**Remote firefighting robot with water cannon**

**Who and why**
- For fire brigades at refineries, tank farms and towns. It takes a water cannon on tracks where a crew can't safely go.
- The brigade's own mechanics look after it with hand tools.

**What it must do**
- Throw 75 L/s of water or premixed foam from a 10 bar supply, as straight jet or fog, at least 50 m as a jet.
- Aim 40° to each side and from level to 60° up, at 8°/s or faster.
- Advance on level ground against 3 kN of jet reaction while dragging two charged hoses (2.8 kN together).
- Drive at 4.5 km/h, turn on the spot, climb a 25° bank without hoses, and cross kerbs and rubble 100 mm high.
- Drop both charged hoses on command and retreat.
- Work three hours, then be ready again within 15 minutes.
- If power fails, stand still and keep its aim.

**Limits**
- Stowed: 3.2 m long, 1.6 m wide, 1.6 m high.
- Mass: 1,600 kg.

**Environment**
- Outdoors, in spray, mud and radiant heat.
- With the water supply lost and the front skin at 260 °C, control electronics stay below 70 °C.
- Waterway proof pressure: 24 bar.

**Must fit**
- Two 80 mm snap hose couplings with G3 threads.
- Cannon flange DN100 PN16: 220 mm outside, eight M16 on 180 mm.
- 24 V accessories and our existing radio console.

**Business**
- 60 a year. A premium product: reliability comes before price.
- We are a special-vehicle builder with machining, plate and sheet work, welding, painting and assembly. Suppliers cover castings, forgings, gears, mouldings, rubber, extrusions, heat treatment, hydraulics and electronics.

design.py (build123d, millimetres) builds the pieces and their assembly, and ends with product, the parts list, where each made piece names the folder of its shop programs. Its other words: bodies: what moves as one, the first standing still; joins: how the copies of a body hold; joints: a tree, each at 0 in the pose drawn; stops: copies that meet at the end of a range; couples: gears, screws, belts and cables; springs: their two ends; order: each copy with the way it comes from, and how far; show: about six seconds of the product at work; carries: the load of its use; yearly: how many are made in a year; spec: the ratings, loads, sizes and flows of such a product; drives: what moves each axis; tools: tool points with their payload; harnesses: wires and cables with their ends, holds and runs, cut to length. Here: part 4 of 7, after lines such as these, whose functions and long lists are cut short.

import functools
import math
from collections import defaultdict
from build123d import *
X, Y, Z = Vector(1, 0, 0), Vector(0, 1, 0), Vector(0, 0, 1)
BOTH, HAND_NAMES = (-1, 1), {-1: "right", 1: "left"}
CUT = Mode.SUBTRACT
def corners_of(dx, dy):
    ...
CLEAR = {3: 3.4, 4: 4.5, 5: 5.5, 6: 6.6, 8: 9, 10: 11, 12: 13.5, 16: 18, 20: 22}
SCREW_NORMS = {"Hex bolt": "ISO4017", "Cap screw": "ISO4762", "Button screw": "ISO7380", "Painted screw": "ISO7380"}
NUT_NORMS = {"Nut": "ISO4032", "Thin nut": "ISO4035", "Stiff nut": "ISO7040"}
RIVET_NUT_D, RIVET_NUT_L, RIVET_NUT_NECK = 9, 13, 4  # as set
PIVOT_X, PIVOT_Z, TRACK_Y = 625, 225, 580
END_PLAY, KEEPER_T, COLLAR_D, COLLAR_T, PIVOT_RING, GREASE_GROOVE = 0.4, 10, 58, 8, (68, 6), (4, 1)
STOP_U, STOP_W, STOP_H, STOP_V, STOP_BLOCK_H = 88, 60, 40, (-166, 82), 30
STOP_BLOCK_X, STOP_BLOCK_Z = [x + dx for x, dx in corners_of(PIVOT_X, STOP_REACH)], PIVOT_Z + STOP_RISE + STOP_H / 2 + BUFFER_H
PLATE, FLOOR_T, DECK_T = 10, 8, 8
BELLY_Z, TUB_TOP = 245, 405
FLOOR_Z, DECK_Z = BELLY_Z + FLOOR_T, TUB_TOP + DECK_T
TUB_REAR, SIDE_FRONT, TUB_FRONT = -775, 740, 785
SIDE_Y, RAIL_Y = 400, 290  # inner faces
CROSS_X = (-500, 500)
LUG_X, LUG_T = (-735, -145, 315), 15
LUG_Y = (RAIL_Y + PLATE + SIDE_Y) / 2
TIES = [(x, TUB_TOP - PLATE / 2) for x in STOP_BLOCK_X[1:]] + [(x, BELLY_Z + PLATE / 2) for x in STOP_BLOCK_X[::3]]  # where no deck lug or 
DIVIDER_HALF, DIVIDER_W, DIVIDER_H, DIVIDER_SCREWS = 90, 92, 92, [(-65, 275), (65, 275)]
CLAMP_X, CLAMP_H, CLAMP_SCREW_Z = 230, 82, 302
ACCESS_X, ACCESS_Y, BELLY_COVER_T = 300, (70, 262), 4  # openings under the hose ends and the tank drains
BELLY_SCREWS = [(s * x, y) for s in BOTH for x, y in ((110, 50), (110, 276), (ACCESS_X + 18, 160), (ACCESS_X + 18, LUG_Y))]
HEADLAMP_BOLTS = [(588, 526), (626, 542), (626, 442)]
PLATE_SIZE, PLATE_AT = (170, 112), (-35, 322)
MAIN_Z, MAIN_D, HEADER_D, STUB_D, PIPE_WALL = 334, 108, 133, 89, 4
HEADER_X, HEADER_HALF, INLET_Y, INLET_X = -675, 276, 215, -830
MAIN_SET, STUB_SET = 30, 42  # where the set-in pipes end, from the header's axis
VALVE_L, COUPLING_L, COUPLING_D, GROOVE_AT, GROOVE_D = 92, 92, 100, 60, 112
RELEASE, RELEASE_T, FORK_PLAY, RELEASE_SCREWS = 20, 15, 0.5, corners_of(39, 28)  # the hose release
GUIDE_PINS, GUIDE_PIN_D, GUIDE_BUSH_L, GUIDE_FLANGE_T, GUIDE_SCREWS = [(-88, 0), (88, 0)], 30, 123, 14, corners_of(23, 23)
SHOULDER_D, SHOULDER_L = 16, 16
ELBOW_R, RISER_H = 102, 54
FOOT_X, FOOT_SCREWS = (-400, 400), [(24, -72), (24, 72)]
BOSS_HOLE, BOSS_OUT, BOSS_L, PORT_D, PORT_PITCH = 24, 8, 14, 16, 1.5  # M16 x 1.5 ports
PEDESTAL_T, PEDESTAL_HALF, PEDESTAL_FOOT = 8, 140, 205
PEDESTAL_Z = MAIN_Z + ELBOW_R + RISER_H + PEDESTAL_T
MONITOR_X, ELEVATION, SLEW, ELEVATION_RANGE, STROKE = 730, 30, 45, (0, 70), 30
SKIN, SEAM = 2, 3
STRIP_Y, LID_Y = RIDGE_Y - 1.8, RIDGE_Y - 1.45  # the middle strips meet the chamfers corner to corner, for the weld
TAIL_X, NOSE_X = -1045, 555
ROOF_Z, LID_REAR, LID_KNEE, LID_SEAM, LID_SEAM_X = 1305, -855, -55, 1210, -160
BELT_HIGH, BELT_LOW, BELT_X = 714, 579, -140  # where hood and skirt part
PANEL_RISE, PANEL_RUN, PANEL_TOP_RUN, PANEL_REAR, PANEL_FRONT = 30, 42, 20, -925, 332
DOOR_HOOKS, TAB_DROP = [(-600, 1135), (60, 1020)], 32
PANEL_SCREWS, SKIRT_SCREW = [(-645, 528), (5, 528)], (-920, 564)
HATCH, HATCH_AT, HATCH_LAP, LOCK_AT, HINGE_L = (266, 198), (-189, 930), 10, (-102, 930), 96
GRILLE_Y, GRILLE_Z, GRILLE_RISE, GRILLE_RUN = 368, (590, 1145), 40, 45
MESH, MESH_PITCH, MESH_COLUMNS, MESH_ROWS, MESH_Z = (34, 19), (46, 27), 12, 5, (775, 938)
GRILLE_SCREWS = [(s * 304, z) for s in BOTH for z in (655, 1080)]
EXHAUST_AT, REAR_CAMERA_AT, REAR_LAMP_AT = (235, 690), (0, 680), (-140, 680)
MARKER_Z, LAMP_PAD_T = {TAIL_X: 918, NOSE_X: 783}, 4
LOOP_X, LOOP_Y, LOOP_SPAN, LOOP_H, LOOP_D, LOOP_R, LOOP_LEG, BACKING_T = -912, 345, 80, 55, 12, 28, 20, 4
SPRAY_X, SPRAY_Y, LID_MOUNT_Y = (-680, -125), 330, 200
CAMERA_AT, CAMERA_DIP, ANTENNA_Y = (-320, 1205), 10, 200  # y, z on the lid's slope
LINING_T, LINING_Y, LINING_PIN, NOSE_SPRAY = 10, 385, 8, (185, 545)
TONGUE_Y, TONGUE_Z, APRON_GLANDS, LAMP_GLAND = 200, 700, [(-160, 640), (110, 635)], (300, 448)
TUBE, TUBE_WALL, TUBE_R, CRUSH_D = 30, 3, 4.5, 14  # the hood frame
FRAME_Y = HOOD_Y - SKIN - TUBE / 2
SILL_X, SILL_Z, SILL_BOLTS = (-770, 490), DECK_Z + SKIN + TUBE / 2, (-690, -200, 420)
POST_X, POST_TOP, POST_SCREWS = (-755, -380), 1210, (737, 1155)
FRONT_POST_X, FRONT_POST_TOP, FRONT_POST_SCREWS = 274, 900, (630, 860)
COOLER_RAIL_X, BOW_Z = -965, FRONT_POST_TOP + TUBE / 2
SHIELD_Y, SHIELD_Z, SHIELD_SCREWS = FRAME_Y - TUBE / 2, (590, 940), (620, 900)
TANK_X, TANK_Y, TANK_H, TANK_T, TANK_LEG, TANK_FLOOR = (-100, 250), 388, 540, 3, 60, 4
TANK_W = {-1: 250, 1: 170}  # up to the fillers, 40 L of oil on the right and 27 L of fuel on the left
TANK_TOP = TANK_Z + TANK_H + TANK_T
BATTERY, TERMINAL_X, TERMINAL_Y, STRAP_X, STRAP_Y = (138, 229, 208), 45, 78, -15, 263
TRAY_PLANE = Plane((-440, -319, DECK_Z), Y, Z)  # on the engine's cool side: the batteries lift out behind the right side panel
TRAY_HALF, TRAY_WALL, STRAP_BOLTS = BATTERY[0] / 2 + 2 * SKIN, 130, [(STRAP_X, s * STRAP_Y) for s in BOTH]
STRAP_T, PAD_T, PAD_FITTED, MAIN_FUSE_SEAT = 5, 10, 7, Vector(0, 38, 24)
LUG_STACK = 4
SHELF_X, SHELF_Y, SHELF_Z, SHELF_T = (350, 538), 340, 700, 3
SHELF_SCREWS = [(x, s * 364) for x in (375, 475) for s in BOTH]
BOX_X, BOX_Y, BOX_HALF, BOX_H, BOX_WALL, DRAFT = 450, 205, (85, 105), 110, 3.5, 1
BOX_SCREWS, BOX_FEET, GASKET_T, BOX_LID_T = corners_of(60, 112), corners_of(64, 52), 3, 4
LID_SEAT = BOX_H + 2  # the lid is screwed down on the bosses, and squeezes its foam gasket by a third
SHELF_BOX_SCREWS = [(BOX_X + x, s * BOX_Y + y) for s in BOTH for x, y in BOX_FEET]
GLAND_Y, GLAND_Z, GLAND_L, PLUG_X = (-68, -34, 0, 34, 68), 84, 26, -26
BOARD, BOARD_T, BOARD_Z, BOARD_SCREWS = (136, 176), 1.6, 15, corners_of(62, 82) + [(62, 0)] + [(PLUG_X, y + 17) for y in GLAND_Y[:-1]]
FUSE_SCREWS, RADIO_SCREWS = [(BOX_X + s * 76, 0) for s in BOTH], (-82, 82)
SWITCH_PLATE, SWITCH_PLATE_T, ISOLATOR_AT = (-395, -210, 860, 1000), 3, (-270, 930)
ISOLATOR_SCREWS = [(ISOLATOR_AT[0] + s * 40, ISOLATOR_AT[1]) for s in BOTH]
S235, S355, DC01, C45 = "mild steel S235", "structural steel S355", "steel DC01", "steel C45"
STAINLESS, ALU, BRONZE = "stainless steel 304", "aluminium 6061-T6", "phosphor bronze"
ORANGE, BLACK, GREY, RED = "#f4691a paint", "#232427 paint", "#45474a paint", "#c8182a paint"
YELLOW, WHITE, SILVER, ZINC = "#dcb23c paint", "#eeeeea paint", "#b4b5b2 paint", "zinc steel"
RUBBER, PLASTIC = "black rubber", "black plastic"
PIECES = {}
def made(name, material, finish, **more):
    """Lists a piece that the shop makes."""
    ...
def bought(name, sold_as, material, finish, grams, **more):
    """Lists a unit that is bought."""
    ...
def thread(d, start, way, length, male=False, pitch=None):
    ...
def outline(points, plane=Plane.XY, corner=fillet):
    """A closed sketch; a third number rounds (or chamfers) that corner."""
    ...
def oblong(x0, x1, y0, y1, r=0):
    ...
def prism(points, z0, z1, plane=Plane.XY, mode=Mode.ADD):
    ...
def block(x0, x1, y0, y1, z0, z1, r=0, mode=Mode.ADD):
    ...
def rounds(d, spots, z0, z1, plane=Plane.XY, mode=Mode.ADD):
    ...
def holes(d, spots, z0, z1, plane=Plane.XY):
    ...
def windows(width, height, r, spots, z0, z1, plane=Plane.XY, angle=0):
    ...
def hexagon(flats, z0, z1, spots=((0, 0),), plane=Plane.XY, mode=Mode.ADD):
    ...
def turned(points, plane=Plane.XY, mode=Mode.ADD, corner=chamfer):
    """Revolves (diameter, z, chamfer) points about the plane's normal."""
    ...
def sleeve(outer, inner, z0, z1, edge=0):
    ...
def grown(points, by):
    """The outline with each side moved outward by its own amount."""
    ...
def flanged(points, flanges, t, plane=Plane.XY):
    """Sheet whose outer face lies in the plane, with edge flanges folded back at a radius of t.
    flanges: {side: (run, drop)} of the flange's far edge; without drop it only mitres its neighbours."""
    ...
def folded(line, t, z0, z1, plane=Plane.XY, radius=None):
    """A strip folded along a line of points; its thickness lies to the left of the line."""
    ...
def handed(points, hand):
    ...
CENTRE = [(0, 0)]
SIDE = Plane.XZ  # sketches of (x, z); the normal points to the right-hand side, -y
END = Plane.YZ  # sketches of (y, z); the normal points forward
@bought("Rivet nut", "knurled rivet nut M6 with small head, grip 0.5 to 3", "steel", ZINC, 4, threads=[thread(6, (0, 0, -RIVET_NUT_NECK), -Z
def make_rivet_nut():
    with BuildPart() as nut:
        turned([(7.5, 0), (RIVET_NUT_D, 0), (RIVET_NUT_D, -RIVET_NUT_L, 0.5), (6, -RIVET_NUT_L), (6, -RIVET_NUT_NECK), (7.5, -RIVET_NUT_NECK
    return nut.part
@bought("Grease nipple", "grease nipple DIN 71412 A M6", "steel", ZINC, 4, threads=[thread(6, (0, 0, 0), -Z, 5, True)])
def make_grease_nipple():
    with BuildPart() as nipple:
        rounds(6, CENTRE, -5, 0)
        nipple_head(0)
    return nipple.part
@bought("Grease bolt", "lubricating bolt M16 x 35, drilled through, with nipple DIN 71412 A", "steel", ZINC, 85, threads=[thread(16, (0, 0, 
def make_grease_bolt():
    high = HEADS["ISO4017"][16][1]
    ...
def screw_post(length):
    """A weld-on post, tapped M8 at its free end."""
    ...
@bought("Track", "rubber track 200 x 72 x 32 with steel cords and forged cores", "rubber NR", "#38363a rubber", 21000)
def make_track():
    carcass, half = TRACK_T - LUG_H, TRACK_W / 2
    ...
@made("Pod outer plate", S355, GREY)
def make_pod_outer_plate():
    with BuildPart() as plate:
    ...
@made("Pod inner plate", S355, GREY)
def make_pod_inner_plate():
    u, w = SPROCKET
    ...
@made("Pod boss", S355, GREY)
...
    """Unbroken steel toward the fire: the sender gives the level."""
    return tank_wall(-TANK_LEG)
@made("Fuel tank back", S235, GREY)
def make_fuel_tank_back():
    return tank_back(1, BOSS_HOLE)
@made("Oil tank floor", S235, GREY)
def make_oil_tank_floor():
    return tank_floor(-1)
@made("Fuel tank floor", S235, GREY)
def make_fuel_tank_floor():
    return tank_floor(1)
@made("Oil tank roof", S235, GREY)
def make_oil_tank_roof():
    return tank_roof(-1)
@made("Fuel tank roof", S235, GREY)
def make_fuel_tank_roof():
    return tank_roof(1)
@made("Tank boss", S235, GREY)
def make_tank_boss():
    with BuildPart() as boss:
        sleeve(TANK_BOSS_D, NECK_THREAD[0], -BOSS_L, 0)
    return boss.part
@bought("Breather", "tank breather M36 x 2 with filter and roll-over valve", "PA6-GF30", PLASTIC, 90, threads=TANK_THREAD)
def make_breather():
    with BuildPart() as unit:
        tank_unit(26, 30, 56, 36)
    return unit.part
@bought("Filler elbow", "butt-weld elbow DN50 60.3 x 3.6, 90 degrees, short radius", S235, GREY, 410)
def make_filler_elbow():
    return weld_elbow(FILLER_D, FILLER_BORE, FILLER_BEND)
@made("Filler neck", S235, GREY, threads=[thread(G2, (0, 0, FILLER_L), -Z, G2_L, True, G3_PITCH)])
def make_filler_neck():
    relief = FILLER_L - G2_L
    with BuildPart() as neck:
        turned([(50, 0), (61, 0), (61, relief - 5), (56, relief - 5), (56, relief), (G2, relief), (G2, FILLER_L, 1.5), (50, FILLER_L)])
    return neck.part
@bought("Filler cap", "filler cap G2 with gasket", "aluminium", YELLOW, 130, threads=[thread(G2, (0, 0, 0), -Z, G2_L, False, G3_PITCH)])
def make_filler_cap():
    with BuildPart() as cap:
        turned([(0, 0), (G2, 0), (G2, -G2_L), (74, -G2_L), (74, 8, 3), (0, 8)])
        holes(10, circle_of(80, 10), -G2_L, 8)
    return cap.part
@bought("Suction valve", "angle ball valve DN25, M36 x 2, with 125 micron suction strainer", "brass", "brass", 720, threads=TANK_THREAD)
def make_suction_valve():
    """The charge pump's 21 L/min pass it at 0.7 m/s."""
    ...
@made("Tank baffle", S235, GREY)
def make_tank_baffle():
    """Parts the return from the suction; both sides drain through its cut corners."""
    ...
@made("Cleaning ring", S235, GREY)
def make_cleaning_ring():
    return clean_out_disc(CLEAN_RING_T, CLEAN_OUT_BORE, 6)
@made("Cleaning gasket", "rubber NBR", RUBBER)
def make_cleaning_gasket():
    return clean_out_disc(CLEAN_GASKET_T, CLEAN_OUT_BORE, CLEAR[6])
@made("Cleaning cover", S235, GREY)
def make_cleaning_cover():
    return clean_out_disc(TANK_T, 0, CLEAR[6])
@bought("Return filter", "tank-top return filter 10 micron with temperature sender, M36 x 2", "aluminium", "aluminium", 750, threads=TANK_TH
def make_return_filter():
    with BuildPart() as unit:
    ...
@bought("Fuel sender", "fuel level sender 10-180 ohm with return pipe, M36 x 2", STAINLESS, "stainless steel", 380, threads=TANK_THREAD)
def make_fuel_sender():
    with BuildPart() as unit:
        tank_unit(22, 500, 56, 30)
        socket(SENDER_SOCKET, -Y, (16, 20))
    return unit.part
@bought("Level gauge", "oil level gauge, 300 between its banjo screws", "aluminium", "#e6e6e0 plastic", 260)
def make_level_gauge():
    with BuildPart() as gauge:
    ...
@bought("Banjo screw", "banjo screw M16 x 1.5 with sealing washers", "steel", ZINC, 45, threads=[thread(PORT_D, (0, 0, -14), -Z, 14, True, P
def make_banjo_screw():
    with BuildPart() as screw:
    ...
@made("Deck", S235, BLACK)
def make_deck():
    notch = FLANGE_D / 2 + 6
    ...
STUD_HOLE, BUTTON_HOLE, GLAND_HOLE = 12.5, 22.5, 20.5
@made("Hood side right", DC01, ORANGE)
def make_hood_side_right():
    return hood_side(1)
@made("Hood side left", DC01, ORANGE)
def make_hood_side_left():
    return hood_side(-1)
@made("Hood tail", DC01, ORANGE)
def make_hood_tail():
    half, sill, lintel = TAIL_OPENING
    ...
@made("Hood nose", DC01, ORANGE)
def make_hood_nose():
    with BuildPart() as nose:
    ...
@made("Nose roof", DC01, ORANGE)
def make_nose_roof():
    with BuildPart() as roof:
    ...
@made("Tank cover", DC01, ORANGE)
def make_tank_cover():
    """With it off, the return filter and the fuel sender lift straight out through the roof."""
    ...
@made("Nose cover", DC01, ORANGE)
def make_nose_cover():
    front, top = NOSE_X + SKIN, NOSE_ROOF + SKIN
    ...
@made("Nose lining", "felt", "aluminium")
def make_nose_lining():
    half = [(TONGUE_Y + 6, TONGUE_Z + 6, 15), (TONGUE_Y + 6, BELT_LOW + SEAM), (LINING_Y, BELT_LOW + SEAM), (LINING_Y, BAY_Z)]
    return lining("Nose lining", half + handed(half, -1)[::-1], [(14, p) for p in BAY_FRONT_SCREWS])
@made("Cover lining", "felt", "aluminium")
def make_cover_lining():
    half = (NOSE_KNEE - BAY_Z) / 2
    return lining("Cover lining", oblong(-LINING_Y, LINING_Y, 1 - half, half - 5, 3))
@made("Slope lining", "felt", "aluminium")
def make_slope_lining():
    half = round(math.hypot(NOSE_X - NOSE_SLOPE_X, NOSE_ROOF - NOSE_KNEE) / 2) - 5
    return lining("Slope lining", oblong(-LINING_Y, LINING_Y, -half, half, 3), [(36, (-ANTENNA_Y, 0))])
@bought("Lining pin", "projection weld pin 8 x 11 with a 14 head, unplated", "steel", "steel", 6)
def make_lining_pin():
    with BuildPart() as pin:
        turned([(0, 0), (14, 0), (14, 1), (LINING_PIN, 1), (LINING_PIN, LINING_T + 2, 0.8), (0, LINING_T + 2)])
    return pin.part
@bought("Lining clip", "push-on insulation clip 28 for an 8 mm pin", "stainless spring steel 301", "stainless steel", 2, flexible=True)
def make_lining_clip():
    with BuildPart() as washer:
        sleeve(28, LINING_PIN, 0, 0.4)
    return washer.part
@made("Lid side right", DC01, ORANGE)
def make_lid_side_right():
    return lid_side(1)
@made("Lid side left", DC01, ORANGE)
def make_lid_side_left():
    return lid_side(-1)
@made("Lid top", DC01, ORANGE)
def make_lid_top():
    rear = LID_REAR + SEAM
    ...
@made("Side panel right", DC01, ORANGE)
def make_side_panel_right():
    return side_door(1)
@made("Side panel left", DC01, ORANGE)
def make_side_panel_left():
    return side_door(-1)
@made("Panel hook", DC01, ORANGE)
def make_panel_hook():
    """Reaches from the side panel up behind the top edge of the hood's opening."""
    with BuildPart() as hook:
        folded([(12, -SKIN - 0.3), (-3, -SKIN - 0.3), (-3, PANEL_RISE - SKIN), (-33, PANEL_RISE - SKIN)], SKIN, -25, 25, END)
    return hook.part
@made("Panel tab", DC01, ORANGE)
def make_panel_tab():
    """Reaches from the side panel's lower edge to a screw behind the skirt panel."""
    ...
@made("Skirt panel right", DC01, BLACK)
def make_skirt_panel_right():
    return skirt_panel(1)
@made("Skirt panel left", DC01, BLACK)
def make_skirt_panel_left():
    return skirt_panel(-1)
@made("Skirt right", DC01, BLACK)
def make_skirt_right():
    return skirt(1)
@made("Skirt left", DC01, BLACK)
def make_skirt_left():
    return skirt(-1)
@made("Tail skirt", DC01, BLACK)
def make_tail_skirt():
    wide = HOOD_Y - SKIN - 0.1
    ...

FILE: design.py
@made("Apron", DC01, BLACK)
def make_apron():
    half = [(STRIP_Y, DECK_Z), (STRIP_Y, BELT_LOW - SEAM), (TONGUE_Y, BELT_LOW - SEAM), (TONGUE_Y, TONGUE_Z, 10)]
    with BuildPart() as apron:
        prism(half + handed(half, -1)[::-1], -SKIN, 0, END)
        holes(GLAND_HOLE, APRON_GLANDS, -SKIN, 0, END)
        holes(STUD_HOLE, [(s * y, z) for y, z in (LAMP_GLAND, NOSE_SPRAY) for s in BOTH], -SKIN, 0, END)
    return apron.part


@made("Panel post", S235, BLACK)
def make_panel_post():
    return screw_post(PANEL_RISE - SKIN)


@made("Grille post", S235, BLACK)
def make_grille_post():
    return screw_post(GRILLE_RISE - SKIN)


@made("Rear grille", DC01, "#303236 paint")
def make_rear_grille():
    """Seen from behind: its x is the robot's -y."""
    face = grown(oblong(-GRILLE_Y, GRILLE_Y, *GRILLE_Z), [-GRILLE_RUN] * 4)
    mesh = [((i - (MESH_COLUMNS - 1) / 2) * MESH_PITCH[0], z + j * MESH_PITCH[1]) for z in MESH_Z for i in range(MESH_COLUMNS) for j in range(MESH_ROWS)]
    vent = [(218 + i * MESH_PITCH[0], 672 + j * MESH_PITCH[1]) for i in range(2) for j in range(3)]
    with BuildPart() as grille:
        flanged(face, {k: (GRILLE_RUN, GRILLE_RISE - SKIN) for k in range(4)}, SKIN)
        windows(*MESH, 3, mesh + vent, -SKIN, 0)
        windows(100, 76, 38, handed([EXHAUST_AT], -1), -SKIN, 0)
        holes(CLEAR[8], GRILLE_SCREWS, -SKIN, 0)
        holes(STUD_HOLE, handed([REAR_CAMERA_AT, REAR_LAMP_AT], -1), -SKIN, 0)
    return grille.part


@made("Hatch", DC01, ORANGE)
def make_hatch():
    with BuildPart() as hatch:
        with BuildSketch():
            RectangleRounded(*HATCH, 22)
        extrude(amount=SKIN)
        holes(GLAND_HOLE, [(LOCK_AT[0] - HATCH_AT[0], 0)], 0, SKIN)
    return hatch.part


HINGE, LOCK = "weld-on butt hinge 96 x 40 with 100 degree stop", "quarter-turn cam lock M20"
HINGE_RISE = 7


@bought("Hinge leaf", HINGE, STAINLESS, "stainless steel", 45)
def make_hinge_leaf():
    """The pin lies along z; the leaf lies on the side panel, toward -x."""
    with BuildPart() as leaf:
        rounds(4, CENTRE, -HINGE_L / 2, HINGE_L / 2)
        block(-20, -5.5, HINGE_RISE - SKIN, HINGE_RISE, -HINGE_L / 2, HINGE_L / 2)
        for s in BOTH:
            rounds(9, CENTRE, s * HINGE_L / 4, s * HINGE_L / 2)
            prism([(-8, HINGE_RISE - SKIN), (-2, 0), (0, 3), (-5.5, HINGE_RISE)], s * HINGE_L / 4, s * HINGE_L / 2)
    return leaf.part


@bought("Hinge wing", HINGE, STAINLESS, "stainless steel", 40)
def make_hinge_wing():
    half = HINGE_L / 4 - 0.1
    with BuildPart() as wing:
        rounds(9, CENTRE, -half, half)
        block(0, 8, 2, HINGE_RISE - SKIN, -half, half)
        block(6, 22, HINGE_RISE - 2 * SKIN, HINGE_RISE - SKIN, -HINGE_L / 2, HINGE_L / 2)
        holes(4.1, CENTRE, -half, half)
    return wing.part


@bought("Lock barrel", LOCK, "zinc", ORANGE, 40, threads=[thread(20, (0, 0, 0), -Z, 14, True, 1.5)])
def make_lock_barrel():
    with BuildPart() as barrel:
        turned([(12.1, -14), (20, -14), (20, 0), (30, 0), (30, 4, 2), (12.1, 4)])
    return barrel.part


@bought("Lock cam", LOCK, "steel", "chrome", 35)
def make_lock_cam():
    with BuildPart() as cam:
        rounds(12, CENTRE, -15, 4)
        folded([(-8, -17.1), (22, -17.1), (30, -2 * SKIN - 3), (48, -2 * SKIN - 3)], 3, -8, 8, SIDE, 1)
        block(-1, 1, -4, 4, 0, 4, mode=CUT)
    return cam.part


@made("Roof loop", STAINLESS, "stainless steel")
def make_roof_loop():
    half = LOOP_SPAN / 2
    with BuildPart() as loop:
        with BuildLine(SIDE):
            FilletPolyline((-half, -LOOP_LEG), (-half, LOOP_H), (half, LOOP_H), (half, -LOOP_LEG), radius=LOOP_R)
        with BuildSketch(Plane((-half, 0, -LOOP_LEG))):
            Circle(LOOP_D / 2)
        sweep()
    return loop.part


@made("Loop backing", S235, ZINC)
def make_loop_backing():
    """Spreads a roof loop's load under the sheet."""
    half = LOOP_SPAN / 2
    with BuildPart() as plate:
        block(-half - 15, half + 15, -35, 35, -BACKING_T, 0, 8)
        holes(CLEAR[LOOP_D], [(s * half, 0) for s in BOTH], -BACKING_T, 0)
    return plate.part


def frame_tube(start, end):
    """Square tube along z."""
    half = TUBE / 2
    block(-half, half, -half, half, start, end, TUBE_R)
    block(TUBE_WALL - half, half - TUBE_WALL, TUBE_WALL - half, half - TUBE_WALL, start, end, TUBE_R - TUBE_WALL, CUT)


def wall_holes(d, spots, side=1):
    """Holes in a frame tube's +x or -x wall."""
    holes(d, [(0, z) for z in spots], 0, side * TUBE, END)


@made("Crush sleeve", S235, ZINC)
def make_crush_sleeve():
    """Carries a bolt's clamping force across a frame tube."""
    with BuildPart() as spacer:
        sleeve(CRUSH_D, CLEAR[8], TUBE_WALL - TUBE, 0)
    return spacer.part


@made("Frame sill", S235, BLACK)
def make_frame_sill():
    with BuildPart() as tube:
        frame_tube(*SILL_X)
        wall_holes(CLEAR[8], SILL_BOLTS, -1)
        wall_holes(CRUSH_D + 0.5, SILL_BOLTS)
    return tube.part


@made("Frame post", S235, BLACK)
def make_frame_post():
    with BuildPart() as tube:
        frame_tube(SILL_Z + TUBE / 2, POST_TOP)
        wall_holes(RIVET_NUT_D, [*POST_SCREWS, BELT_HIGH - TAB_DROP])
        wall_holes(RIVET_NUT_D, SHIELD_SCREWS, -1)
    return tube.part


@made("Front post", S235, BLACK)
def make_front_post():
    with BuildPart() as tube:
        frame_tube(SILL_Z + TUBE / 2, FRONT_POST_TOP)
        wall_holes(RIVET_NUT_D, [*FRONT_POST_SCREWS, BELT_LOW - TAB_DROP])
    return tube.part


@made("Top rail", S235, BLACK)
def make_top_rail():
    with BuildPart() as tube:
        frame_tube(SILL_X[0], SPRAY_X[1] + TUBE / 2)
    return tube.part


@made("Roof bow", S235, BLACK)
def make_roof_bow():
    with BuildPart() as tube:
        frame_tube(-FRAME_Y - 7, FRAME_Y + 7)
        wall_holes(RIVET_NUT_D, [s * y for s in BOTH for y in (SPRAY_Y, LID_MOUNT_Y)])
    return tube.part

@made("Front bow", S235, BLACK)
def make_front_bow():
    with BuildPart() as tube:
        frame_tube(-FRAME_Y - 12, FRAME_Y + 12)
        wall_holes(RIVET_NUT_D, RADIO_SCREWS)
    return tube.part


@made("Outrigger", S235, BLACK)
def make_outrigger():
    with BuildPart() as tube:
        frame_tube(COOLER_RAIL_X - TUBE / 2, SILL_X[0])
        wall_holes(CLEAR[8], [SKIRT_SCREW[0]])
        wall_holes(CRUSH_D + 0.5, [SKIRT_SCREW[0]], -1)
    return tube.part


@made("Cooler rail", S235, BLACK)
def make_cooler_rail():
    with BuildPart() as tube:
        frame_tube(TUBE / 2 - FRAME_Y, FRAME_Y - TUBE / 2)
    return tube.part


BOW_TOP = POST_TOP + 2 * TUBE
LID_MOUNT_H = ROOF_Z - SKIN - BOW_TOP


@bought("Lid mount", "hexagon spacer M6 x 33, male and female", "steel", ZINC, 25, threads=[thread(6, (0, 0, 0), -Z, 14, True), thread(6, (0, 0, LID_MOUNT_H), -Z, 14)])
def make_lid_mount():
    with BuildPart() as mount:
        hexagon(13, 0, LID_MOUNT_H)
        rounds(6, CENTRE, -14, 0)
        holes(6, CENTRE, LID_MOUNT_H - 14, LID_MOUNT_H)
    return mount.part


# ---------------------------------------------------------------- electrics

BATTERY_THREADS = [thread(8, (TERMINAL_X, s * TERMINAL_Y, BATTERY[2] + 4), Z, 16, True) for s in BOTH]


@bought("Battery", "AGM starter battery 12 V 60 Ah, case 22NF, M8 studs", "PP", "#2a2b2e plastic", 17500, threads=BATTERY_THREADS)
def make_battery():
    dx, dy, high = BATTERY[0] / 2, BATTERY[1] / 2, BATTERY[2]
    with BuildPart() as battery:
        block(-dx, dx, -dy, dy, 0, high, 6)
        chamfer(battery.edges().group_by(Axis.Z)[-1], 3)
        rounds(22, [(TERMINAL_X, s * TERMINAL_Y) for s in BOTH], high, high + 4)
        threaded(BATTERY_THREADS)
    return battery.part


@made("Battery tray", DC01, BLACK)
def make_battery_tray():
    with BuildPart() as tray:
        folded([(-TRAY_HALF, 30), (-TRAY_HALF, 0), (TRAY_HALF, 0), (TRAY_HALF, TRAY_WALL)], SKIN, -STRAP_Y - 16, STRAP_Y + 16, SIDE)
        holes(CLEAR[8], STRAP_BOLTS, 0, SKIN)
    return tray.part


def hat_strip(foot, half, high, t, x0, x1):
    side = [(foot, t), (half, t), (half, high)]
    folded(side + handed(side, -1)[::-1], t, x0, x1, END)


@made("Battery strap", S235, ZINC)
def make_battery_strap():
    with BuildPart() as strap:
        hat_strip(STRAP_Y + 15, BATTERY[1] + STRAP_T + 1.5, BATTERY[2] + PAD_FITTED + STRAP_T, STRAP_T, -20, 20)
        holes(CLEAR[8], [(0, s * STRAP_Y) for s in BOTH], 0, STRAP_T)
    return strap.part


@made("Battery pad", "foam", RUBBER)
def make_battery_pad():
    with BuildPart() as pad:
        block(-15, 15, 20 - BATTERY[1], BATTERY[1] - 20, -PAD_T, 0)
    return pad.part


MAIN_FUSE_THREADS = [thread(8, MAIN_FUSE_SEAT, Z, 16, True)]


def terminal_fuse():
    with BuildPart() as fuse:
        block(-10, 10, -11, MAIN_FUSE_SEAT.Y, 0, LUG_STACK, 3)
        block(-11, 11, MAIN_FUSE_SEAT.Y - 12, MAIN_FUSE_SEAT.Y + 12, 0, MAIN_FUSE_SEAT.Z, 2)
        holes(8.4, CENTRE, 0, LUG_STACK)
        threaded(MAIN_FUSE_THREADS)
    return fuse.part


@bought("Main fuse", "battery terminal fuse holder M8 with 200 A fuse", "copper", "#c0281e plastic", 95, threads=MAIN_FUSE_THREADS)
def make_main_fuse():
    return terminal_fuse()


@bought("Feed fuse", "battery terminal fuse holder M8 with 40 A fuse", "copper", "#2d7a46 plastic", 95, threads=MAIN_FUSE_THREADS)
def make_feed_fuse():
    return terminal_fuse()


EARTH_PAD_T = 4
EARTH_THREADS = [thread(8, (0, 0, EARTH_PAD_T), Z, 16, True)]


@bought("Earth stud", "weld-on earth stud M8 with a bare contact flange", STAINLESS, "stainless steel", 18, threads=EARTH_THREADS)
def make_earth_stud():
    with BuildPart() as stud:
        rounds(22, CENTRE, 0, EARTH_PAD_T)
        threaded(EARTH_THREADS)
    return stud.part


@made("Shelf", S235, ZINC)
def make_shelf():
    high = SHELF_Z - DECK_Z
    with BuildPart() as shelf:
        hat_strip(SHELF_Y + 40, SHELF_Y, high, SHELF_T, *SHELF_X)
        holes(CLEAR[8], SHELF_SCREWS, 0, SHELF_T)
        holes(CLEAR[4], SHELF_BOX_SCREWS, high - SHELF_T, high)
        holes(RIVET_NUT_D, FUSE_SCREWS, high - SHELF_T, high)
    return shelf.part


GLAND_WAY = Vector(-math.cos(math.radians(DRAFT)), 0, -math.sin(math.radians(DRAFT)))
GLAND_SEATS = [Vector((BOX_H - GLAND_Z) * math.tan(math.radians(DRAFT)) - BOX_HALF[0], y, GLAND_Z) for y in GLAND_Y]


def box_moulding():
    dx, dy = BOX_HALF
    rim = Plane.XY.offset(BOX_H)
    solid = extrude(outline(oblong(-dx, dx, -dy, dy, 10), rim), -BOX_H, taper=DRAFT)
    fillet(solid.edges().group_by(Axis.Z)[0], BOX_WALL + 1.5)
    for x, y in BOX_SCREWS:
        turned([(0, -9), (9.6, -9), (10, 0), (9.8, LID_SEAT - BOX_H), (0, LID_SEAT - BOX_H)], rim.shift_origin((x, y, BOX_H)))
        extrude(outline(oblong(x - 1.5, x + 1.5, math.copysign(dy - 1, y), y), rim), -9, taper=DRAFT)
        block(x - 5.5, x + 5.5, math.copysign(dy - 1, y), y, BOX_H - 2.5, BOX_H)
    extrude(outline(oblong(BOX_WALL - dx, dx - BOX_WALL, BOX_WALL - dy, dy - BOX_WALL, 10 - BOX_WALL), rim), BOX_WALL - BOX_H, taper=DRAFT, mode=CUT)
    fillet(edges().filter_by_position(Axis.Z, BOX_WALL - 0.01, BOX_WALL + 0.01), 1.5)
    for spots, d, top in ((BOARD_SCREWS, 8, BOARD_Z), (BOX_FEET, 10, 11.5)):
        for spot in spots:
            turned([(0, BOX_WALL), (d + 1, BOX_WALL), (d, top), (0, top)], Plane(spot))
    holes(5, BOX_SCREWS, BOX_H - 9, LID_SEAT)
    holes(5, BOX_FEET, 0, 9)
    holes(4, BOARD_SCREWS, BOARD_Z - 10, BOARD_Z)


@made("Control box", "PC V0", "#6d7076 plastic")
def make_control_box():
    with BuildPart() as box:
        box_moulding()
        for seat in GLAND_SEATS:
            holes(GLAND_HOLE, CENTRE, -BOX_WALL - 1, 1, Plane(seat, z_dir=GLAND_WAY))
    return box.part


@made("Box gasket", "foam", RUBBER)
def make_box_gasket():
    dx, dy = (half - BOX_WALL - 2 for half in BOX_HALF)
    with BuildPart() as gasket:
        block(-BOX_HALF[0] - 1, BOX_HALF[0] + 1, -BOX_HALF[1] - 1, BOX_HALF[1] + 1, 0, GASKET_T, 11)
        block(-dx, dx, -dy, dy, 0, GASKET_T, 6, CUT)
    return gasket.part


@made("Box lid", "aluminium 5052-H32", "aluminium")
def make_box_lid():
    with BuildPart() as lid:
        block(-BOX_HALF[0] - 1, BOX_HALF[0] + 1, -BOX_HALF[1] - 15, BOX_HALF[1] + 15, 0, BOX_LID_T, 8)
        holes(CLEAR[4], BOX_SCREWS, 0, BOX_LID_T)
    return lid.part

PIECES["Case insert"], PIECES["Board insert"] = {"bought": "INSERT M4x8"}, {"bought": "INSERT M3x6"}


@functools.cache
def make_insert(d):
    with BuildPart() as insert:
        sleeve(d + 1, d, -2 * d, 0)
    return insert.part


def bare_board():
    with BuildPart() as board:
        block(-BOARD[0] / 2, BOARD[0] / 2, -BOARD[1] / 2, BOARD[1] / 2, 0, BOARD_T)
        holes(3.2, BOARD_SCREWS, 0, BOARD_T)
    return board.part


@made("Vehicle board", "FR4", "green plastic")
def make_vehicle_board():
    return bare_board()


@made("Monitor board", "FR4", "green plastic")
def make_monitor_board():
    return bare_board()


GLAND_THREAD = [thread(20, (0, 0, 0), -Z, 12, True, 1.5)]


def cable_gland(seal):
    with BuildPart() as part:
        turned([(13, -12), (20, -12), (20, 8), (25, 8), (25, GLAND_L, 4), (seal, GLAND_L), (seal, 12), (13, 8)])
        hexagon(24, 0, 5)
        holes(13, CENTRE, 0, 5)
    return part.part


@bought("Cable gland", "cable gland M20 x 1.5 for 6 to 10 mm, IP68", "PA6", PLASTIC, 12, threads=GLAND_THREAD)
def make_cable_gland():
    return cable_gland(8.6)


@bought("Narrow gland", "cable gland M20 x 1.5 for 5 to 8 mm, IP68", "PA6", PLASTIC, 12, threads=GLAND_THREAD)
def make_narrow_gland():
    return cable_gland(6.4)


@bought("Barrier gland", "barrier gland M20 x 1.5 for single wires, resin-filled, 9 mm, IP68", "brass", "nickel", 55, threads=GLAND_THREAD)
def make_barrier_gland():
    """Resin closes the gaps between a loom's wires; the braid ends outside it."""
    return cable_gland(8.6)


@bought("Narrow barrier gland", "barrier gland M20 x 1.5 for single wires, resin-filled, 7 mm, IP68", "brass", "nickel", 55, threads=GLAND_THREAD)
def make_narrow_barrier_gland():
    return cable_gland(6.4)


@bought("Small gland", "cable gland M12 x 1.5 for 3 to 6 mm, IP68", "PA6", PLASTIC, 4, threads=[thread(12, (0, 0, 0), -Z, 9, True, 1.5)])
def make_small_gland():
    with BuildPart() as part:
        turned([(7, -9), (12, -9), (12, 8), (16, 8), (16, 24, 3), (4.6, 24), (4.6, 12), (7, 8)])
        hexagon(15, 0, 5)
        holes(7, CENTRE, 0, 5)
    return part.part


@bought("Small lock nut", "lock nut M12 x 1.5", "brass", "nickel", 3, threads=[thread(12, (0, 0, 0), Z, 4, False, 1.5)])
def make_small_lock_nut():
    with BuildPart() as nut:
        hexagon(15, 0, 4)
        holes(12, CENTRE, 0, 4)
    return nut.part


@bought("Vent plug", "pressure equalising vent plug M20 x 1.5, IP68", "PA6", PLASTIC, 6, threads=GLAND_THREAD)
def make_vent_plug():
    with BuildPart() as plug:
        rounds(20, CENTRE, -12, 0)
        hexagon(24, 0, 7)
    return plug.part


@bought("Lock nut", "lock nut M20 x 1.5", "brass", "nickel", 7, threads=[thread(20, (0, 0, 0), Z, 4, False, 1.5)])
def make_lock_nut():
    with BuildPart() as nut:
        hexagon(24, 0, 4)
        holes(20, CENTRE, 0, 4)
    return nut.part


FUSE_SOCKETS = {(i, j): Vector(25 + 20 * i, 30 * j, 84) for i, j in corners_of(1, 1)}
COIL_SOCKET, RELAY_SOCKET = Vector(-82, 22, 30), Vector(-82, -22, 30)
FUSE_THREADS = [thread(8, (-45, s * 35, 70), Z, 16, True) for s in BOTH]
FUSE_BOX_AT = Vector(BOX_X, 0, SHELF_Z)
FUSE_STUDS = [FUSE_BOX_AT + Vector(t["from"]) for t in FUSE_THREADS]


@bought("Fuse box", "power distribution module 24 V with two-channel stop relay, 40 A start and glow relays, and fuses of 20, 20, 15, 15 and 3 A", "PA6-GF30 V0", PLASTIC, 900, threads=FUSE_THREADS)
def make_fuse_box():
    with BuildPart() as box:
        block(-68, 68, -60, 60, 0, 70, 8)
        block(-85, 85, -15, 15, 0, 8, 8)
        for mouth in FUSE_SOCKETS.values():
            socket(mouth, Z, row=X)
        for mouth in (COIL_SOCKET, RELAY_SOCKET):
            socket(mouth, -X, row=Y)
        threaded(FUSE_THREADS)
        holes(CLEAR[6], [(x - BOX_X, y) for x, y in FUSE_SCREWS], 0, 8)
    return box.part


RADIO_H, RADIO_SOCKET = 44, (76, 30, 29)


@bought("Radio", "radio receiver and video transmitter 24 V 12 W with CAN, IP67", "aluminium", "#d9a81e paint", 950)
def make_radio():
    with BuildPart() as radio:
        block(-70, 70, -50, 50, 0, RADIO_H, 8)
        rounds(14, CENTRE, RADIO_H, RADIO_H + 6)
        rounds(12, [(k * RADIO_SOCKET[1], RADIO_SOCKET[2]) for k in (-1, 0, 1)], -RADIO_SOCKET[0], RADIO_SOCKET[0], END)
        block(-92, 92, -13, 13, 0, 8, 6)
        holes(CLEAR[6], [(y, 0) for y in RADIO_SCREWS], 0, 8)
    return radio.part


@made("Switch plate", S235, BLACK)
def make_switch_plate():
    with BuildPart() as plate:
        block(*SWITCH_PLATE, -SWITCH_PLATE_T, 0, 8)
        holes(57, [ISOLATOR_AT], -SWITCH_PLATE_T, 0)
        holes(RIVET_NUT_D, ISOLATOR_SCREWS, -SWITCH_PLATE_T, 0)
    return plate.part


ISOLATOR_THREADS = [thread(8, (*p, -40), -Z, 16, True) for p in ((0, -16), (-14, 12), (14, 12))]  # battery, starter, fuse box


@bought("Isolator", "battery isolator switch 24 V 250 A with two output studs", "PA6-GF30 V0", "#c0281e plastic", 260, threads=ISOLATOR_THREADS)
def make_isolator():
    with BuildPart() as switch:
        rounds(56, CENTRE, -40, 12)
        block(-50, 50, -32, 32, 0, 8, 14)
        block(-6, 6, -26, 26, 12, 26, 4)
        threaded(ISOLATOR_THREADS)
        holes(CLEAR[6], [(s * 40, 0) for s in BOTH], 0, 8)
    return switch.part


STUD_L = 16
STUD_THREAD = [thread(12, (0, 0, 0), -Z, STUD_L, True)]


@bought("Marker lamp", "LED strobe lamp 24 V 3 W, IP67, on an M12 stud with socket", "PC", "#dcdcd2 plastic", 70, threads=STUD_THREAD)
def make_marker_lamp():
    with BuildPart() as lamp:
        block(-47, 47, -11, 11, 0, 10, 8)
        chamfer(lamp.edges().group_by(Axis.Z)[-1], 3)
        rounds(10, [(12 * k - 30, 0) for k in range(6)], 10, 11.5)
        rounds(5, [(s * 40, 0) for s in BOTH], 9, 11)  # the lens's screws
        hexagon(2, 9.5, 11, [(s * 40, 0) for s in BOTH], mode=CUT)
        threaded(STUD_THREAD)
    return lamp.part


@made("Lamp pad", "rubber EPDM", RUBBER)
def make_lamp_pad():
    with BuildPart() as pad:
        block(-55, 55, -17, 17, 0, LAMP_PAD_T, 8)
        holes(STUD_HOLE, CENTRE, 0, LAMP_PAD_T)
    return pad.part


@bought("Rear lamp", "LED work lamp 24 V 10 W, IP67, on an M12 stud with socket", "PC", "#8e9094 plastic", 160, threads=STUD_THREAD)
def make_rear_lamp():
    with BuildPart() as lamp:
        block(-50, 50, -32, 32, 0, 10, 6)
        chamfer(lamp.edges().group_by(Axis.Z)[-1], 3)
        threaded(STUD_THREAD)
    return lamp.part


@bought("Camera", "driving camera 24 V 2 W, IP68, on an M12 stud with socket", "aluminium", "#17181a paint", 190, threads=STUD_THREAD)
def make_camera():
    with BuildPart() as camera:
        block(-28, 28, -40, 40, 0, 20, 8)
        turned([(0, 20), (38, 20), (34, 32), (26, 32), (24, 29), (0, 29)])
        threaded(STUD_THREAD)
    return camera.part


@bought("Front camera", "ball-head driving camera 24 V 2 W, 120 degree field, IP68, on an M12 stud with socket", "aluminium", "#17181a paint", 230, threads=STUD_THREAD)
def make_front_camera():
    """On the lid's 45 degree slope its ball is clamped with the lens 10 degrees below level."""
    ball = Plane(Pos(0, 0, 22) * Rot(45 + CAMERA_DIP, 0, 0))
    with BuildPart() as camera:
        turned([(0, 0), (76, 0), (76, 6), (52, 16), (0, 16)])
        with Locations(ball):
            Sphere(26)
        rounds(26, CENTRE, 0, 30, ball)
        holes(20, CENTRE, 28, 30, ball)
        block(-30, 30, -30, 30, -10, 0, mode=CUT)
        threaded(STUD_THREAD)
    return camera.part


@bought("Antenna", "puck antenna on an M12 stud with socket", "ASA", PLASTIC, 90, threads=STUD_THREAD)
def make_antenna():
    with BuildPart() as antenna:
        turned([(0, 0), (80, 0), (74, 22, 8), (0, 22)], corner=fillet)
        threaded(STUD_THREAD)
    return antenna.part


@bought("Nose spray", "120 degree flat fan nozzle, 5 L/min, elbow body on an M12 bulkhead stud with hose tail", STAINLESS, "chrome", 110, threads=STUD_THREAD)
def make_nose_spray():
    """Throws its fan up the nose, 10 degrees toward the sheet, and keeps it wet."""
    with BuildPart() as head:
        block(-11, 11, -11, 11, 0, 34, 3)
        turned([(0, 0), (16, 0), (16, 30, 3), (3, 30), (3, 24), (0, 24)], Plane(Pos(0, 0, 24) * Rot(-100, 0, 0)))
        threaded(STUD_THREAD)
    return head.part


@bought("Stop button", "emergency stop button 22 mm, two NC contacts, M8 socket, IP67", "PC", "#d01818 plastic", 60, threads=[thread(22, (0, 0, 0), -Z, 14, True, 1)])
def make_stop_button():
    with BuildPart() as button:
        turned([(0, -36), (20, -36), (20, -14), (22, -14), (22, 0), (30, 0), (30, 8), (18, 8), (18, 16), (40, 16), (40, 28, 5), (0, 28)])
    return button.part


@bought("Button nut", "ring nut M22 x 1", "PA6", PLASTIC, 3, threads=[thread(22, (0, 0, 0), Z, 6, False, 1)])
def make_button_nut():
    with BuildPart() as nut:
        sleeve(29, 22, 0, 6)
    return nut.part


HEADLAMP_HALF, HEADLAMP_BACK, HEADLAMP_FACE, HEADLAMP_SOCKET = 70, 610, 656, (655, 456)
HEADLAMP_THREADS = [thread(8, (x, s * HEADLAMP_HALF, z), -s * Y, 16) for x, z in HEADLAMP_BOLTS for s in BOTH]


@bought("Headlamp", "LED headlamp 24 V 24 W, IP67, side mounting", "aluminium", "#d8dad6 plastic", 1400, threads=HEADLAMP_THREADS)
def make_headlamp():
    """Its lens stands upright behind the window in the wing's slope, and throws the beam level."""
    with BuildPart() as lamp:
        prism([(574, 510, 4), (HEADLAMP_BACK, 470), (HEADLAMP_BACK, 426, 4), (680, 426, 4), (680, 474, 4), (HEADLAMP_FACE, 474), (HEADLAMP_FACE, 556, 4), (574, 556, 4)], -HEADLAMP_HALF, HEADLAMP_HALF, SIDE)
        prism(oblong(-60, 60, 482, 548, 8), HEADLAMP_FACE, HEADLAMP_FACE + 4, END)
        threaded(HEADLAMP_THREADS)
        for s in BOTH:
            windows(14, 19, 2, [HEADLAMP_SOCKET], s * HEADLAMP_HALF, s * (HEADLAMP_HALF - 2), SIDE)
    return lamp.part


CLIP_EYE, CLIP_BORE, CLIP_T = Vector(22, 0, 7), 8, 1.5


@bought("Cable clip", "cushioned P-clip 8, M8", STAINLESS, "stainless steel", 12)
def make_cable_clip():
    with BuildPart() as part:
        block(0, CLIP_EYE.X, -8, 8, 0, CLIP_T)
        rounds(16, CENTRE, 0, CLIP_T)
        rounds(CLIP_BORE + 5, [(CLIP_EYE.X, CLIP_EYE.Z)], -8, 8, SIDE)
        holes(CLIP_BORE, [(CLIP_EYE.X, CLIP_EYE.Z)], -8, 8, SIDE)
        holes(8.4, CENTRE, 0, CLIP_T)
    return part.part


BRIDGE_H = 6
OIL_WALL, FUEL_WALL = TANK_W[-1] - TANK_Y, TANK_Y - TANK_W[1]
BRIDGES = {  # copy, place, normal, and the way of the cable
    **{name: ("Oil tank back-1", (x, OIL_WALL, z), Y, X) for name, x, z in (("start front", 200, 760), ("start rear", -60, 800), ("feed front", 200, 820), ("feed rear", -60, 870))},
    **{name: ("Fuel tank back-1", (x, FUEL_WALL, z), -Y, X) for name, x, z in (("earth front", 190, 845), ("earth rear", -40, 845), ("engine front", 200, 900), ("engine rear", -40, 900), ("valves", 210, 784), ("fuel", -20, 700), ("release 1", -40, 560))},
    **{f"release {k}": ("Deck-1", (x, 384, DECK_Z), Z, X) for k, x in enumerate((-240, -458, -676), 2)},
    "body": ("Oil tank roof-1", (70, -365, TANK_TOP), Z, X),
    "fuel return": ("Fuel tank roof-1", (-50, 235, TANK_TOP), Z, X),
    **{f"tray {end}": ("Battery tray-1", (x, TRAY_PLANE.origin.Y + TRAY_HALF, 525), Y, X) for end, x in (("front", -370), ("rear", -650))},
    "cooler return": ("Roof bow-1", (SPRAY_X[0], -260, POST_TOP + TUBE), -Z, X),
    "leg": ("Outrigger-1", (-850, TUBE / 2 - FRAME_Y, SKIRT_SCREW[1]), Y, X),
    **{f"rail{k}": ("Top rail-1", (x, TUBE / 2 - FRAME_Y, POST_TOP + TUBE / 2), Y, X) for k, x in enumerate((-200, -410, -620))},
    **{f"spray {side}": ("Front bow-1", (FRONT_POST_X - TUBE / 2, s * 80, BOW_Z), -X, Z) for s, side in HAND_NAMES.items()},
    **{f"post_{HAND_NAMES[s]}": (f"Front post-{n}", (FRONT_POST_X + TUBE / 2, s * (FRAME_Y - 4), 830), X, Z) for n, s in enumerate(BOTH, 1)},
    "slew inside": ("Apron-1", (NOSE_X - SKIN, -20, 670), -X, Y),
}


@bought("Tie bridge", "weld-on cable tie bridge 24 x 10", "steel", BLACK, 7)
def make_tie_bridge():
    with BuildPart() as mount:
        prism([(-12, 0), (-4, 0), (-4, 3.5), (4, 3.5), (4, 0), (12, 0), (12, 2), (6, BRIDGE_H), (-6, BRIDGE_H), (-12, 2)], -5, 5, SIDE)
    return mount.part


def encoder_nets(axis):
    """SSI over RS-422: a twisted pair each for supply, clock and data, and the screen."""
    return ["+5V", "GND", *(f"{axis}_{pair}_{side}" for pair in ("CLOCK", "DATA") for side in "PN"), "GND"]


def axis_nets(axis):
    """Motor, index sensor and encoder."""
    return [f"{axis}_A", f"{axis}_B", "+5V", "GND", f"{axis}_INDEX", *encoder_nets(axis)]


def fed(rail, *loads):
    return [net for load in loads for net in (rail, *load.split())]


SOCKETS = {  # the gland that each socket stands behind, and its nets by pin
    "Vehicle board": {
        "J1": (0, ["+24V", "GND"]),
        "J2": (1, ["CAN_H", "CAN_L"]),
        "J3": (2, fed("+24V_VALVE", "RIGHT_AHEAD RIGHT_BACK", "LEFT_AHEAD LEFT_BACK", "BRAKE", "COOLING", "PRESSURE") + ["RELEASE_A", "RELEASE_B"]),
        "J4": (3, fed("+24V_ENGINE", "GND FUEL START GLOW THROTTLE SPEED OIL_SWITCH COOLANT")),
        "J5": (4, fed("+24V_LAMP", *["MARKERS"] * 4, "REAR_LAMP", *["HEADLAMPS"] * 2) + fed("GND", "FUEL_LEVEL", "OIL_HEAT")),
    },
    "Monitor board": {
        "J1": (4, ["+24V", "GND"]),
        "J2": (3, ["CAN_H", "CAN_L"]),
        "J3": (2, axis_nets("SLEW")),
        "J4": (1, axis_nets("LIFT") + ["SPRAY_A", "SPRAY_B"]),
    },
}

# ---------------------------------------------------------------- places, bodies and order of assembly

PLACES, BODIES = defaultdict(list), defaultdict(list, chassis=[])
ORDER, JOINS, JOINTS, STOPS, COUPLES, DRIVES, SPRINGS = ([] for _ in range(7))
HOME = Location()


def at(origin, z=Z, x=None):
    return Location(Plane(origin, x, z) if x else Plane(origin, z_dir=z))


def put(steps, name, places, way=None, travel=0, body="chassis", join=None, to=(), **words):
    """Places copies of a piece, in one step of the order; gives the copy's name, or their names."""
    names = []
    for place in places if isinstance(places, list) else [places]:
        PLACES[name].append(place)
        names.append(f"{name}-{len(PLACES[name])}")
    BODIES[body] += names
    JOINS.extend([copy, other, join] for copy in names for other in ([to] if isinstance(to, str) else to))
    steps.append({"put": names[:], **({"from": list(way), "travel": travel} if way else {}), **words})
    return names if isinstance(places, list) else names[0]


def weld(steps, name, places, way, travel, to, body="chassis"):
    return put(steps, name, places, way, travel, body, "weld", to)


def weld_bridges(steps):
    for copy, spot, normal, along in BRIDGES.values():
        if any(copy in step["put"] for step in steps):
            weld(steps, "Tie bridge", at(spot, normal, along), normal, 20, copy)


def along_with(steps, name, place, body, join=None, to=()):
    """The moving part of the bought unit that the last step puts."""
    copy = put([], name, place, body=body, join=join, to=to)
    steps[-1]["put"].append(copy)
    return copy


def put_group(steps, name, group, way=None, travel=0, **words):
    steps += [{"group": name, "steps": group}, {"put": ["@" + name], **({"from": list(way), "travel": travel} if way else {}), **words}]


def moves(*ways):
    return [list(way) for way in ways]


def screws(steps, kind, d, length, heads, way, body="chassis", aside=None):
    """Screws in tapped metal are set with threadlocker. aside: where they come from before they are driven."""
    name = f"{kind} M{d}x{length}"
    PIECES[name] = {"bought": f"{SCREW_NORMS[kind]} M{d}x{length}", "finish": {"Painted screw": ORANGE, "Hex bolt": ZINC}.get(kind, "stainless steel")}
    if aside:
        return put(steps, name, [at(p, way) for p in heads], body=body, path=moves(way * (length + 2), *aside))
    return put(steps, name, [at(p, way) for p in heads], way, length + 2, body)


def nuts(steps, kind, d, seats, way, travel=20, body="chassis"):
    name = f"{kind} M{d}"
    PIECES[name] = {"bought": f"{NUT_NORMS[kind]} M{d}"}
    return put(steps, name, [at(p, way) for p in seats], way, travel, body)


def rivet_nuts(steps, seats, way, wall):
    put(steps, "Rivet nut", [at(p, way) for p in seats], way, RIVET_NUT_L + 5, join="crimp", to=wall)


def bearing(steps, number, place, way, travel, inner, outer):
    """A rolling bearing; inner and outer are the body and the copy on which each ring is pressed."""
    sold_as, *weights = SEALED_BEARINGS[number]
    for ring, grams in zip(("inner", "outer"), weights):
        bought(f"Bearing {number} {ring}", sold_as, "bearing steel 100Cr6", "steel", grams)
    put(steps, f"Bearing {number} outer", place, way, travel, outer[0], "press", outer[1])
    along_with(steps, f"Bearing {number} inner", place, inner[0], "press", inner[1])


def hinge(name, carrier, spot, axis, moves=None, **words):
    JOINTS.append({"name": name, "type": "hinge", "on": carrier, "moves": moves or name, "at": list(spot), "axis": list(axis), **words})


def actuate(name, carrier, moved, plane, stroke, by, **rating):
    """A slide that a linear actuator draws back."""
    JOINTS.append({"name": name, "type": "slide", "on": carrier, "moves": moved, "at": list(plane.origin), "axis": list(plane.z_dir), "range": [-stroke, 0]})
    DRIVES.append({"joint": name, "by": by, **rating, "brake": True})  # the brake is its self-locking screw


POD_NAMES = {(1, -1): "front right", (1, 1): "front left", (-1, -1): "rear right", (-1, 1): "rear left"}


def fit_chassis():
    tub, rails = [], []
    belly = put(tub, "Belly plate", Pos(0, 0, BELLY_Z))
    members = weld(tub, "Cross member", [Pos(x, 0, 0) for x in CROSS_X], Z, 50, belly)
    for s in BOTH:
        facing = Rot(0, 0, 90 - 90 * s)
        rail = weld(tub, "Chassis rail", Pos(0, s * (RAIL_Y + PLATE / 2), 0), s * Y, 50, [belly, *members])
        floors = weld(tub, "Channel floor", [at((0, s * LUG_Y, BELLY_Z), Z, k * X) for k in BOTH], s * Y, 50, rail)
        lugs = weld(tub, "Deck lug", [Pos(x, s * LUG_Y, TUB_TOP) for x in LUG_X], Z, 50, rail)
        ties = weld(tub, "Channel tie", [Pos(x, s * LUG_Y, z) for x, z in TIES], s * Y, 50, rail)
        edges = [(tie_copy, x, STOP_W / 2, z) for tie_copy, (x, z) in zip(ties, TIES)] + [(lugs[0], LUG_X[0], 20, TUB_TOP - LUG_T + PLATE / 2)]
        for copy, x, half, z in edges:
            weld(tub, "Tie guard", [at((x + k * half, s * LUG_Y, z), Y, k * X) for k in BOTH], s * Y, 50, copy)
        side = weld(tub, "Chassis side", Pos(0, s * (SIDE_Y + PLATE / 2), 0), s * Y, 50, [*floors, *lugs, *ties])
        for x, k in ((TUB_REAR, -1), (SIDE_FRONT, 1)):
            weld(tub, "Side guard", at((x, s * (SIDE_Y + PLATE / 2), (BELLY_Z + TUB_TOP) / 2), Z, k * X), k * X, 50, side)
        weld(tub, "Pivot socket", [at((k * PIVOT_X, s * RAIL_Y, PIVOT_Z), s * Y) for k in BOTH], s * Y, 150, [rail, side])
        for x in STOP_BLOCK_X:
            root = Pos(x, s * (SIDE_Y + PLATE), STOP_BLOCK_Z) * facing
            stop = weld(tub, "Stop block", root, s * Y, 80, side)
            weld(tub, "Stop gusset", [root * Pos(k * (STOP_W - PLATE) / 2, 0, STOP_BLOCK_H) for k in BOTH], s * Y, 80, [side, stop])
        rails.append(rail)
    for name, x, way, eye_y in (("Rear plate", TUB_REAR, -1, 130), ("Front plate", TUB_FRONT, 1, 200)):
        plate = weld(tub, name, Pos(x + way * PLATE / 2, 0, 0), way * X, 50, [belly, *rails])
        weld(tub, "Tow eye", [at((x + way * PLATE, s * eye_y, 305), Z, way * X) for s in BOTH], way * X, 50, plate)
    for s, rail in zip(BOTH, rails):
        weld(tub, "Pedestal pad", at((MONITOR_X, 0, TUB_TOP - LUG_T / 2), s * Z, X), Z, 50, [rail, plate])
    put_group(ORDER, "chassis", tub)
    put(ORDER, "Rating plate", at((PLATE_AT[0], -SIDE_Y - PLATE, PLATE_AT[1]), -Y, X), -Y, 80, join="glue", to="Chassis side-1")
    for s, k in corners_of(1, 1):
        root = Vector(k * PIVOT_X, s * RAIL_Y, PIVOT_Z)
        put(ORDER, "Pivot pin", at(root, s * Y, X), s * Y, 200)
        put(ORDER, "Keeper plate", at(root, -s * Y), -Z, 120)
        screws(ORDER, "Hex bolt", 16, 35, [root - s * Y * KEEPER_T], -s * Y)
    for s in BOTH:
        put(ORDER, "Flow divider", at((0, s * LUG_Y, FLOOR_Z), Z, s * X), Z, 170)
        screws(ORDER, "Cap screw", 8, 25, [(x, s * RAIL_Y, z) for x, z in DIVIDER_SCREWS], -s * Y)
        put(ORDER, "Hose clamp", [at((k * CLAMP_X, s * LUG_Y, FLOOR_Z), Z, s * X) for k in BOTH], Z, 170)
        screws(ORDER, "Cap screw", 8, 25, [(k * CLAMP_X, s * RAIL_Y, CLAMP_SCREW_Z) for k in BOTH], -s * Y)


def close_belly():
    for s in BOTH:
        put(ORDER, "Belly cover", at((0, 0, BELLY_Z), Z, s * X), -Z, 100)
        screws(ORDER, "Button screw", 8, 12, [(x, s * y, BELLY_Z - BELLY_COVER_T) for x, y in BELLY_SCREWS], -Z)


def fit_waterway():
    line = []
    put(ORDER, "Guide pin", [at(p, -X) for p in on(RELEASE_PLANE, GUIDE_PINS)], -X, 100)
    screws(ORDER, "Hex bolt", 16, 35, on(RELEASE_PLANE, GUIDE_PINS, -PLATE), X)
    header = put(line, "Header", Pos(HEADER_X, 0, MAIN_Z))
    main = weld(line, "Water main", Pos(0, 0, MAIN_Z), X, 60, header)
    weld(line, "Inlet stub", [at((HEADER_X - STUB_SET, s * INLET_Y, MAIN_Z), -X) for s in BOTH], -X, 50, header)
    for s in BOTH:
        weld(line, "Header cap", at((HEADER_X, s * HEADER_HALF, MAIN_Z), s * Y), s * Y, 30, header)
    ports = [at((x, 0, MAIN_Z + way * (MAIN_D / 2 + BOSS_OUT)), way * Z, X) for x, way in MAIN_PORTS]
    for port, (_, way) in zip(ports, MAIN_PORTS):
        weld(line, "Port boss", port, way * Z, 40, main)
    weld(line, "Pipe foot", [Pos(x, 0, FLOOR_Z) for x in FOOT_X], -Z, 80, main)
    elbow = weld(line, "Riser elbow", Pos(MONITOR_X - ELBOW_R, 0, MAIN_Z), X, 30, main)
    weld(line, "Riser flange", Pos(MONITOR_X, 0, PEDESTAL_Z - PEDESTAL_T), Z, 30, elbow)
    for name, port, (_, way) in zip(("Drain cock", "Pressure sensor", "Cooling valve"), ports, MAIN_PORTS):
        put(line, name, port, way * Z, 120)
    put_group(ORDER, "waterway", line, Z, 250)
    screws(ORDER, "Hex bolt", 8, 12, [(x + a, b, FLOOR_Z + 4) for x in FOOT_X for a, b in FOOT_SCREWS], Z)
    put(ORDER, "Check valve", [at((COUPLING_X + VALVE_L, s * INLET_Y, MAIN_Z), -X, Z) for s in BOTH], -X, 80)
    for s in BOTH:
        mouth = at((COUPLING_X, s * INLET_Y, MAIN_Z), -X, Z)
        put(ORDER, "Hose coupling", mouth, -X, 80)
        along_with(ORDER, "Release sleeve", mouth, "release")
    actuator = put(ORDER, "Release actuator", Location(RELEASE_PLANE), -X, 120)
    rod = along_with(ORDER, "Release rod", Location(RELEASE_PLANE), "release")
    screws(ORDER, "Cap screw", 8, 20, on(RELEASE_PLANE, RELEASE_SCREWS, 10), -X)
    put(ORDER, "Guide bush", [at(p, -X, Y) for p in on(RELEASE_PLANE, GUIDE_PINS, RELEASE_REACH)], -X, 160, "release")
    put(ORDER, "Release yoke", Location(RELEASE_PLANE.offset(RELEASE_REACH)), Z, 150, "release")
    screws(ORDER, "Cap screw", 8, 30, on(RELEASE_PLANE, YOKE_SCREWS, RELEASE_REACH + RELEASE_T), -X, "release")
    put(ORDER, "Cushion washer", Location(RELEASE_PLANE.offset(RELEASE_REACH + RELEASE_T)), -X, 20, "release")
    put(ORDER, "Shoulder screw", Location(RELEASE_PLANE.offset(RELEASE_REACH + SHOULDER_L)), -X, 40, "release")
    actuate("hose release", "chassis", "release", RELEASE_PLANE.offset(110), RELEASE, [actuator, rod], rated=4000, peak=4800, speed=3)


def pod_spot(sx, sy, u, w, v):
    return Vector(sx * (PIVOT_X + u), sy * (TRACK_Y + v), PIVOT_Z + w)
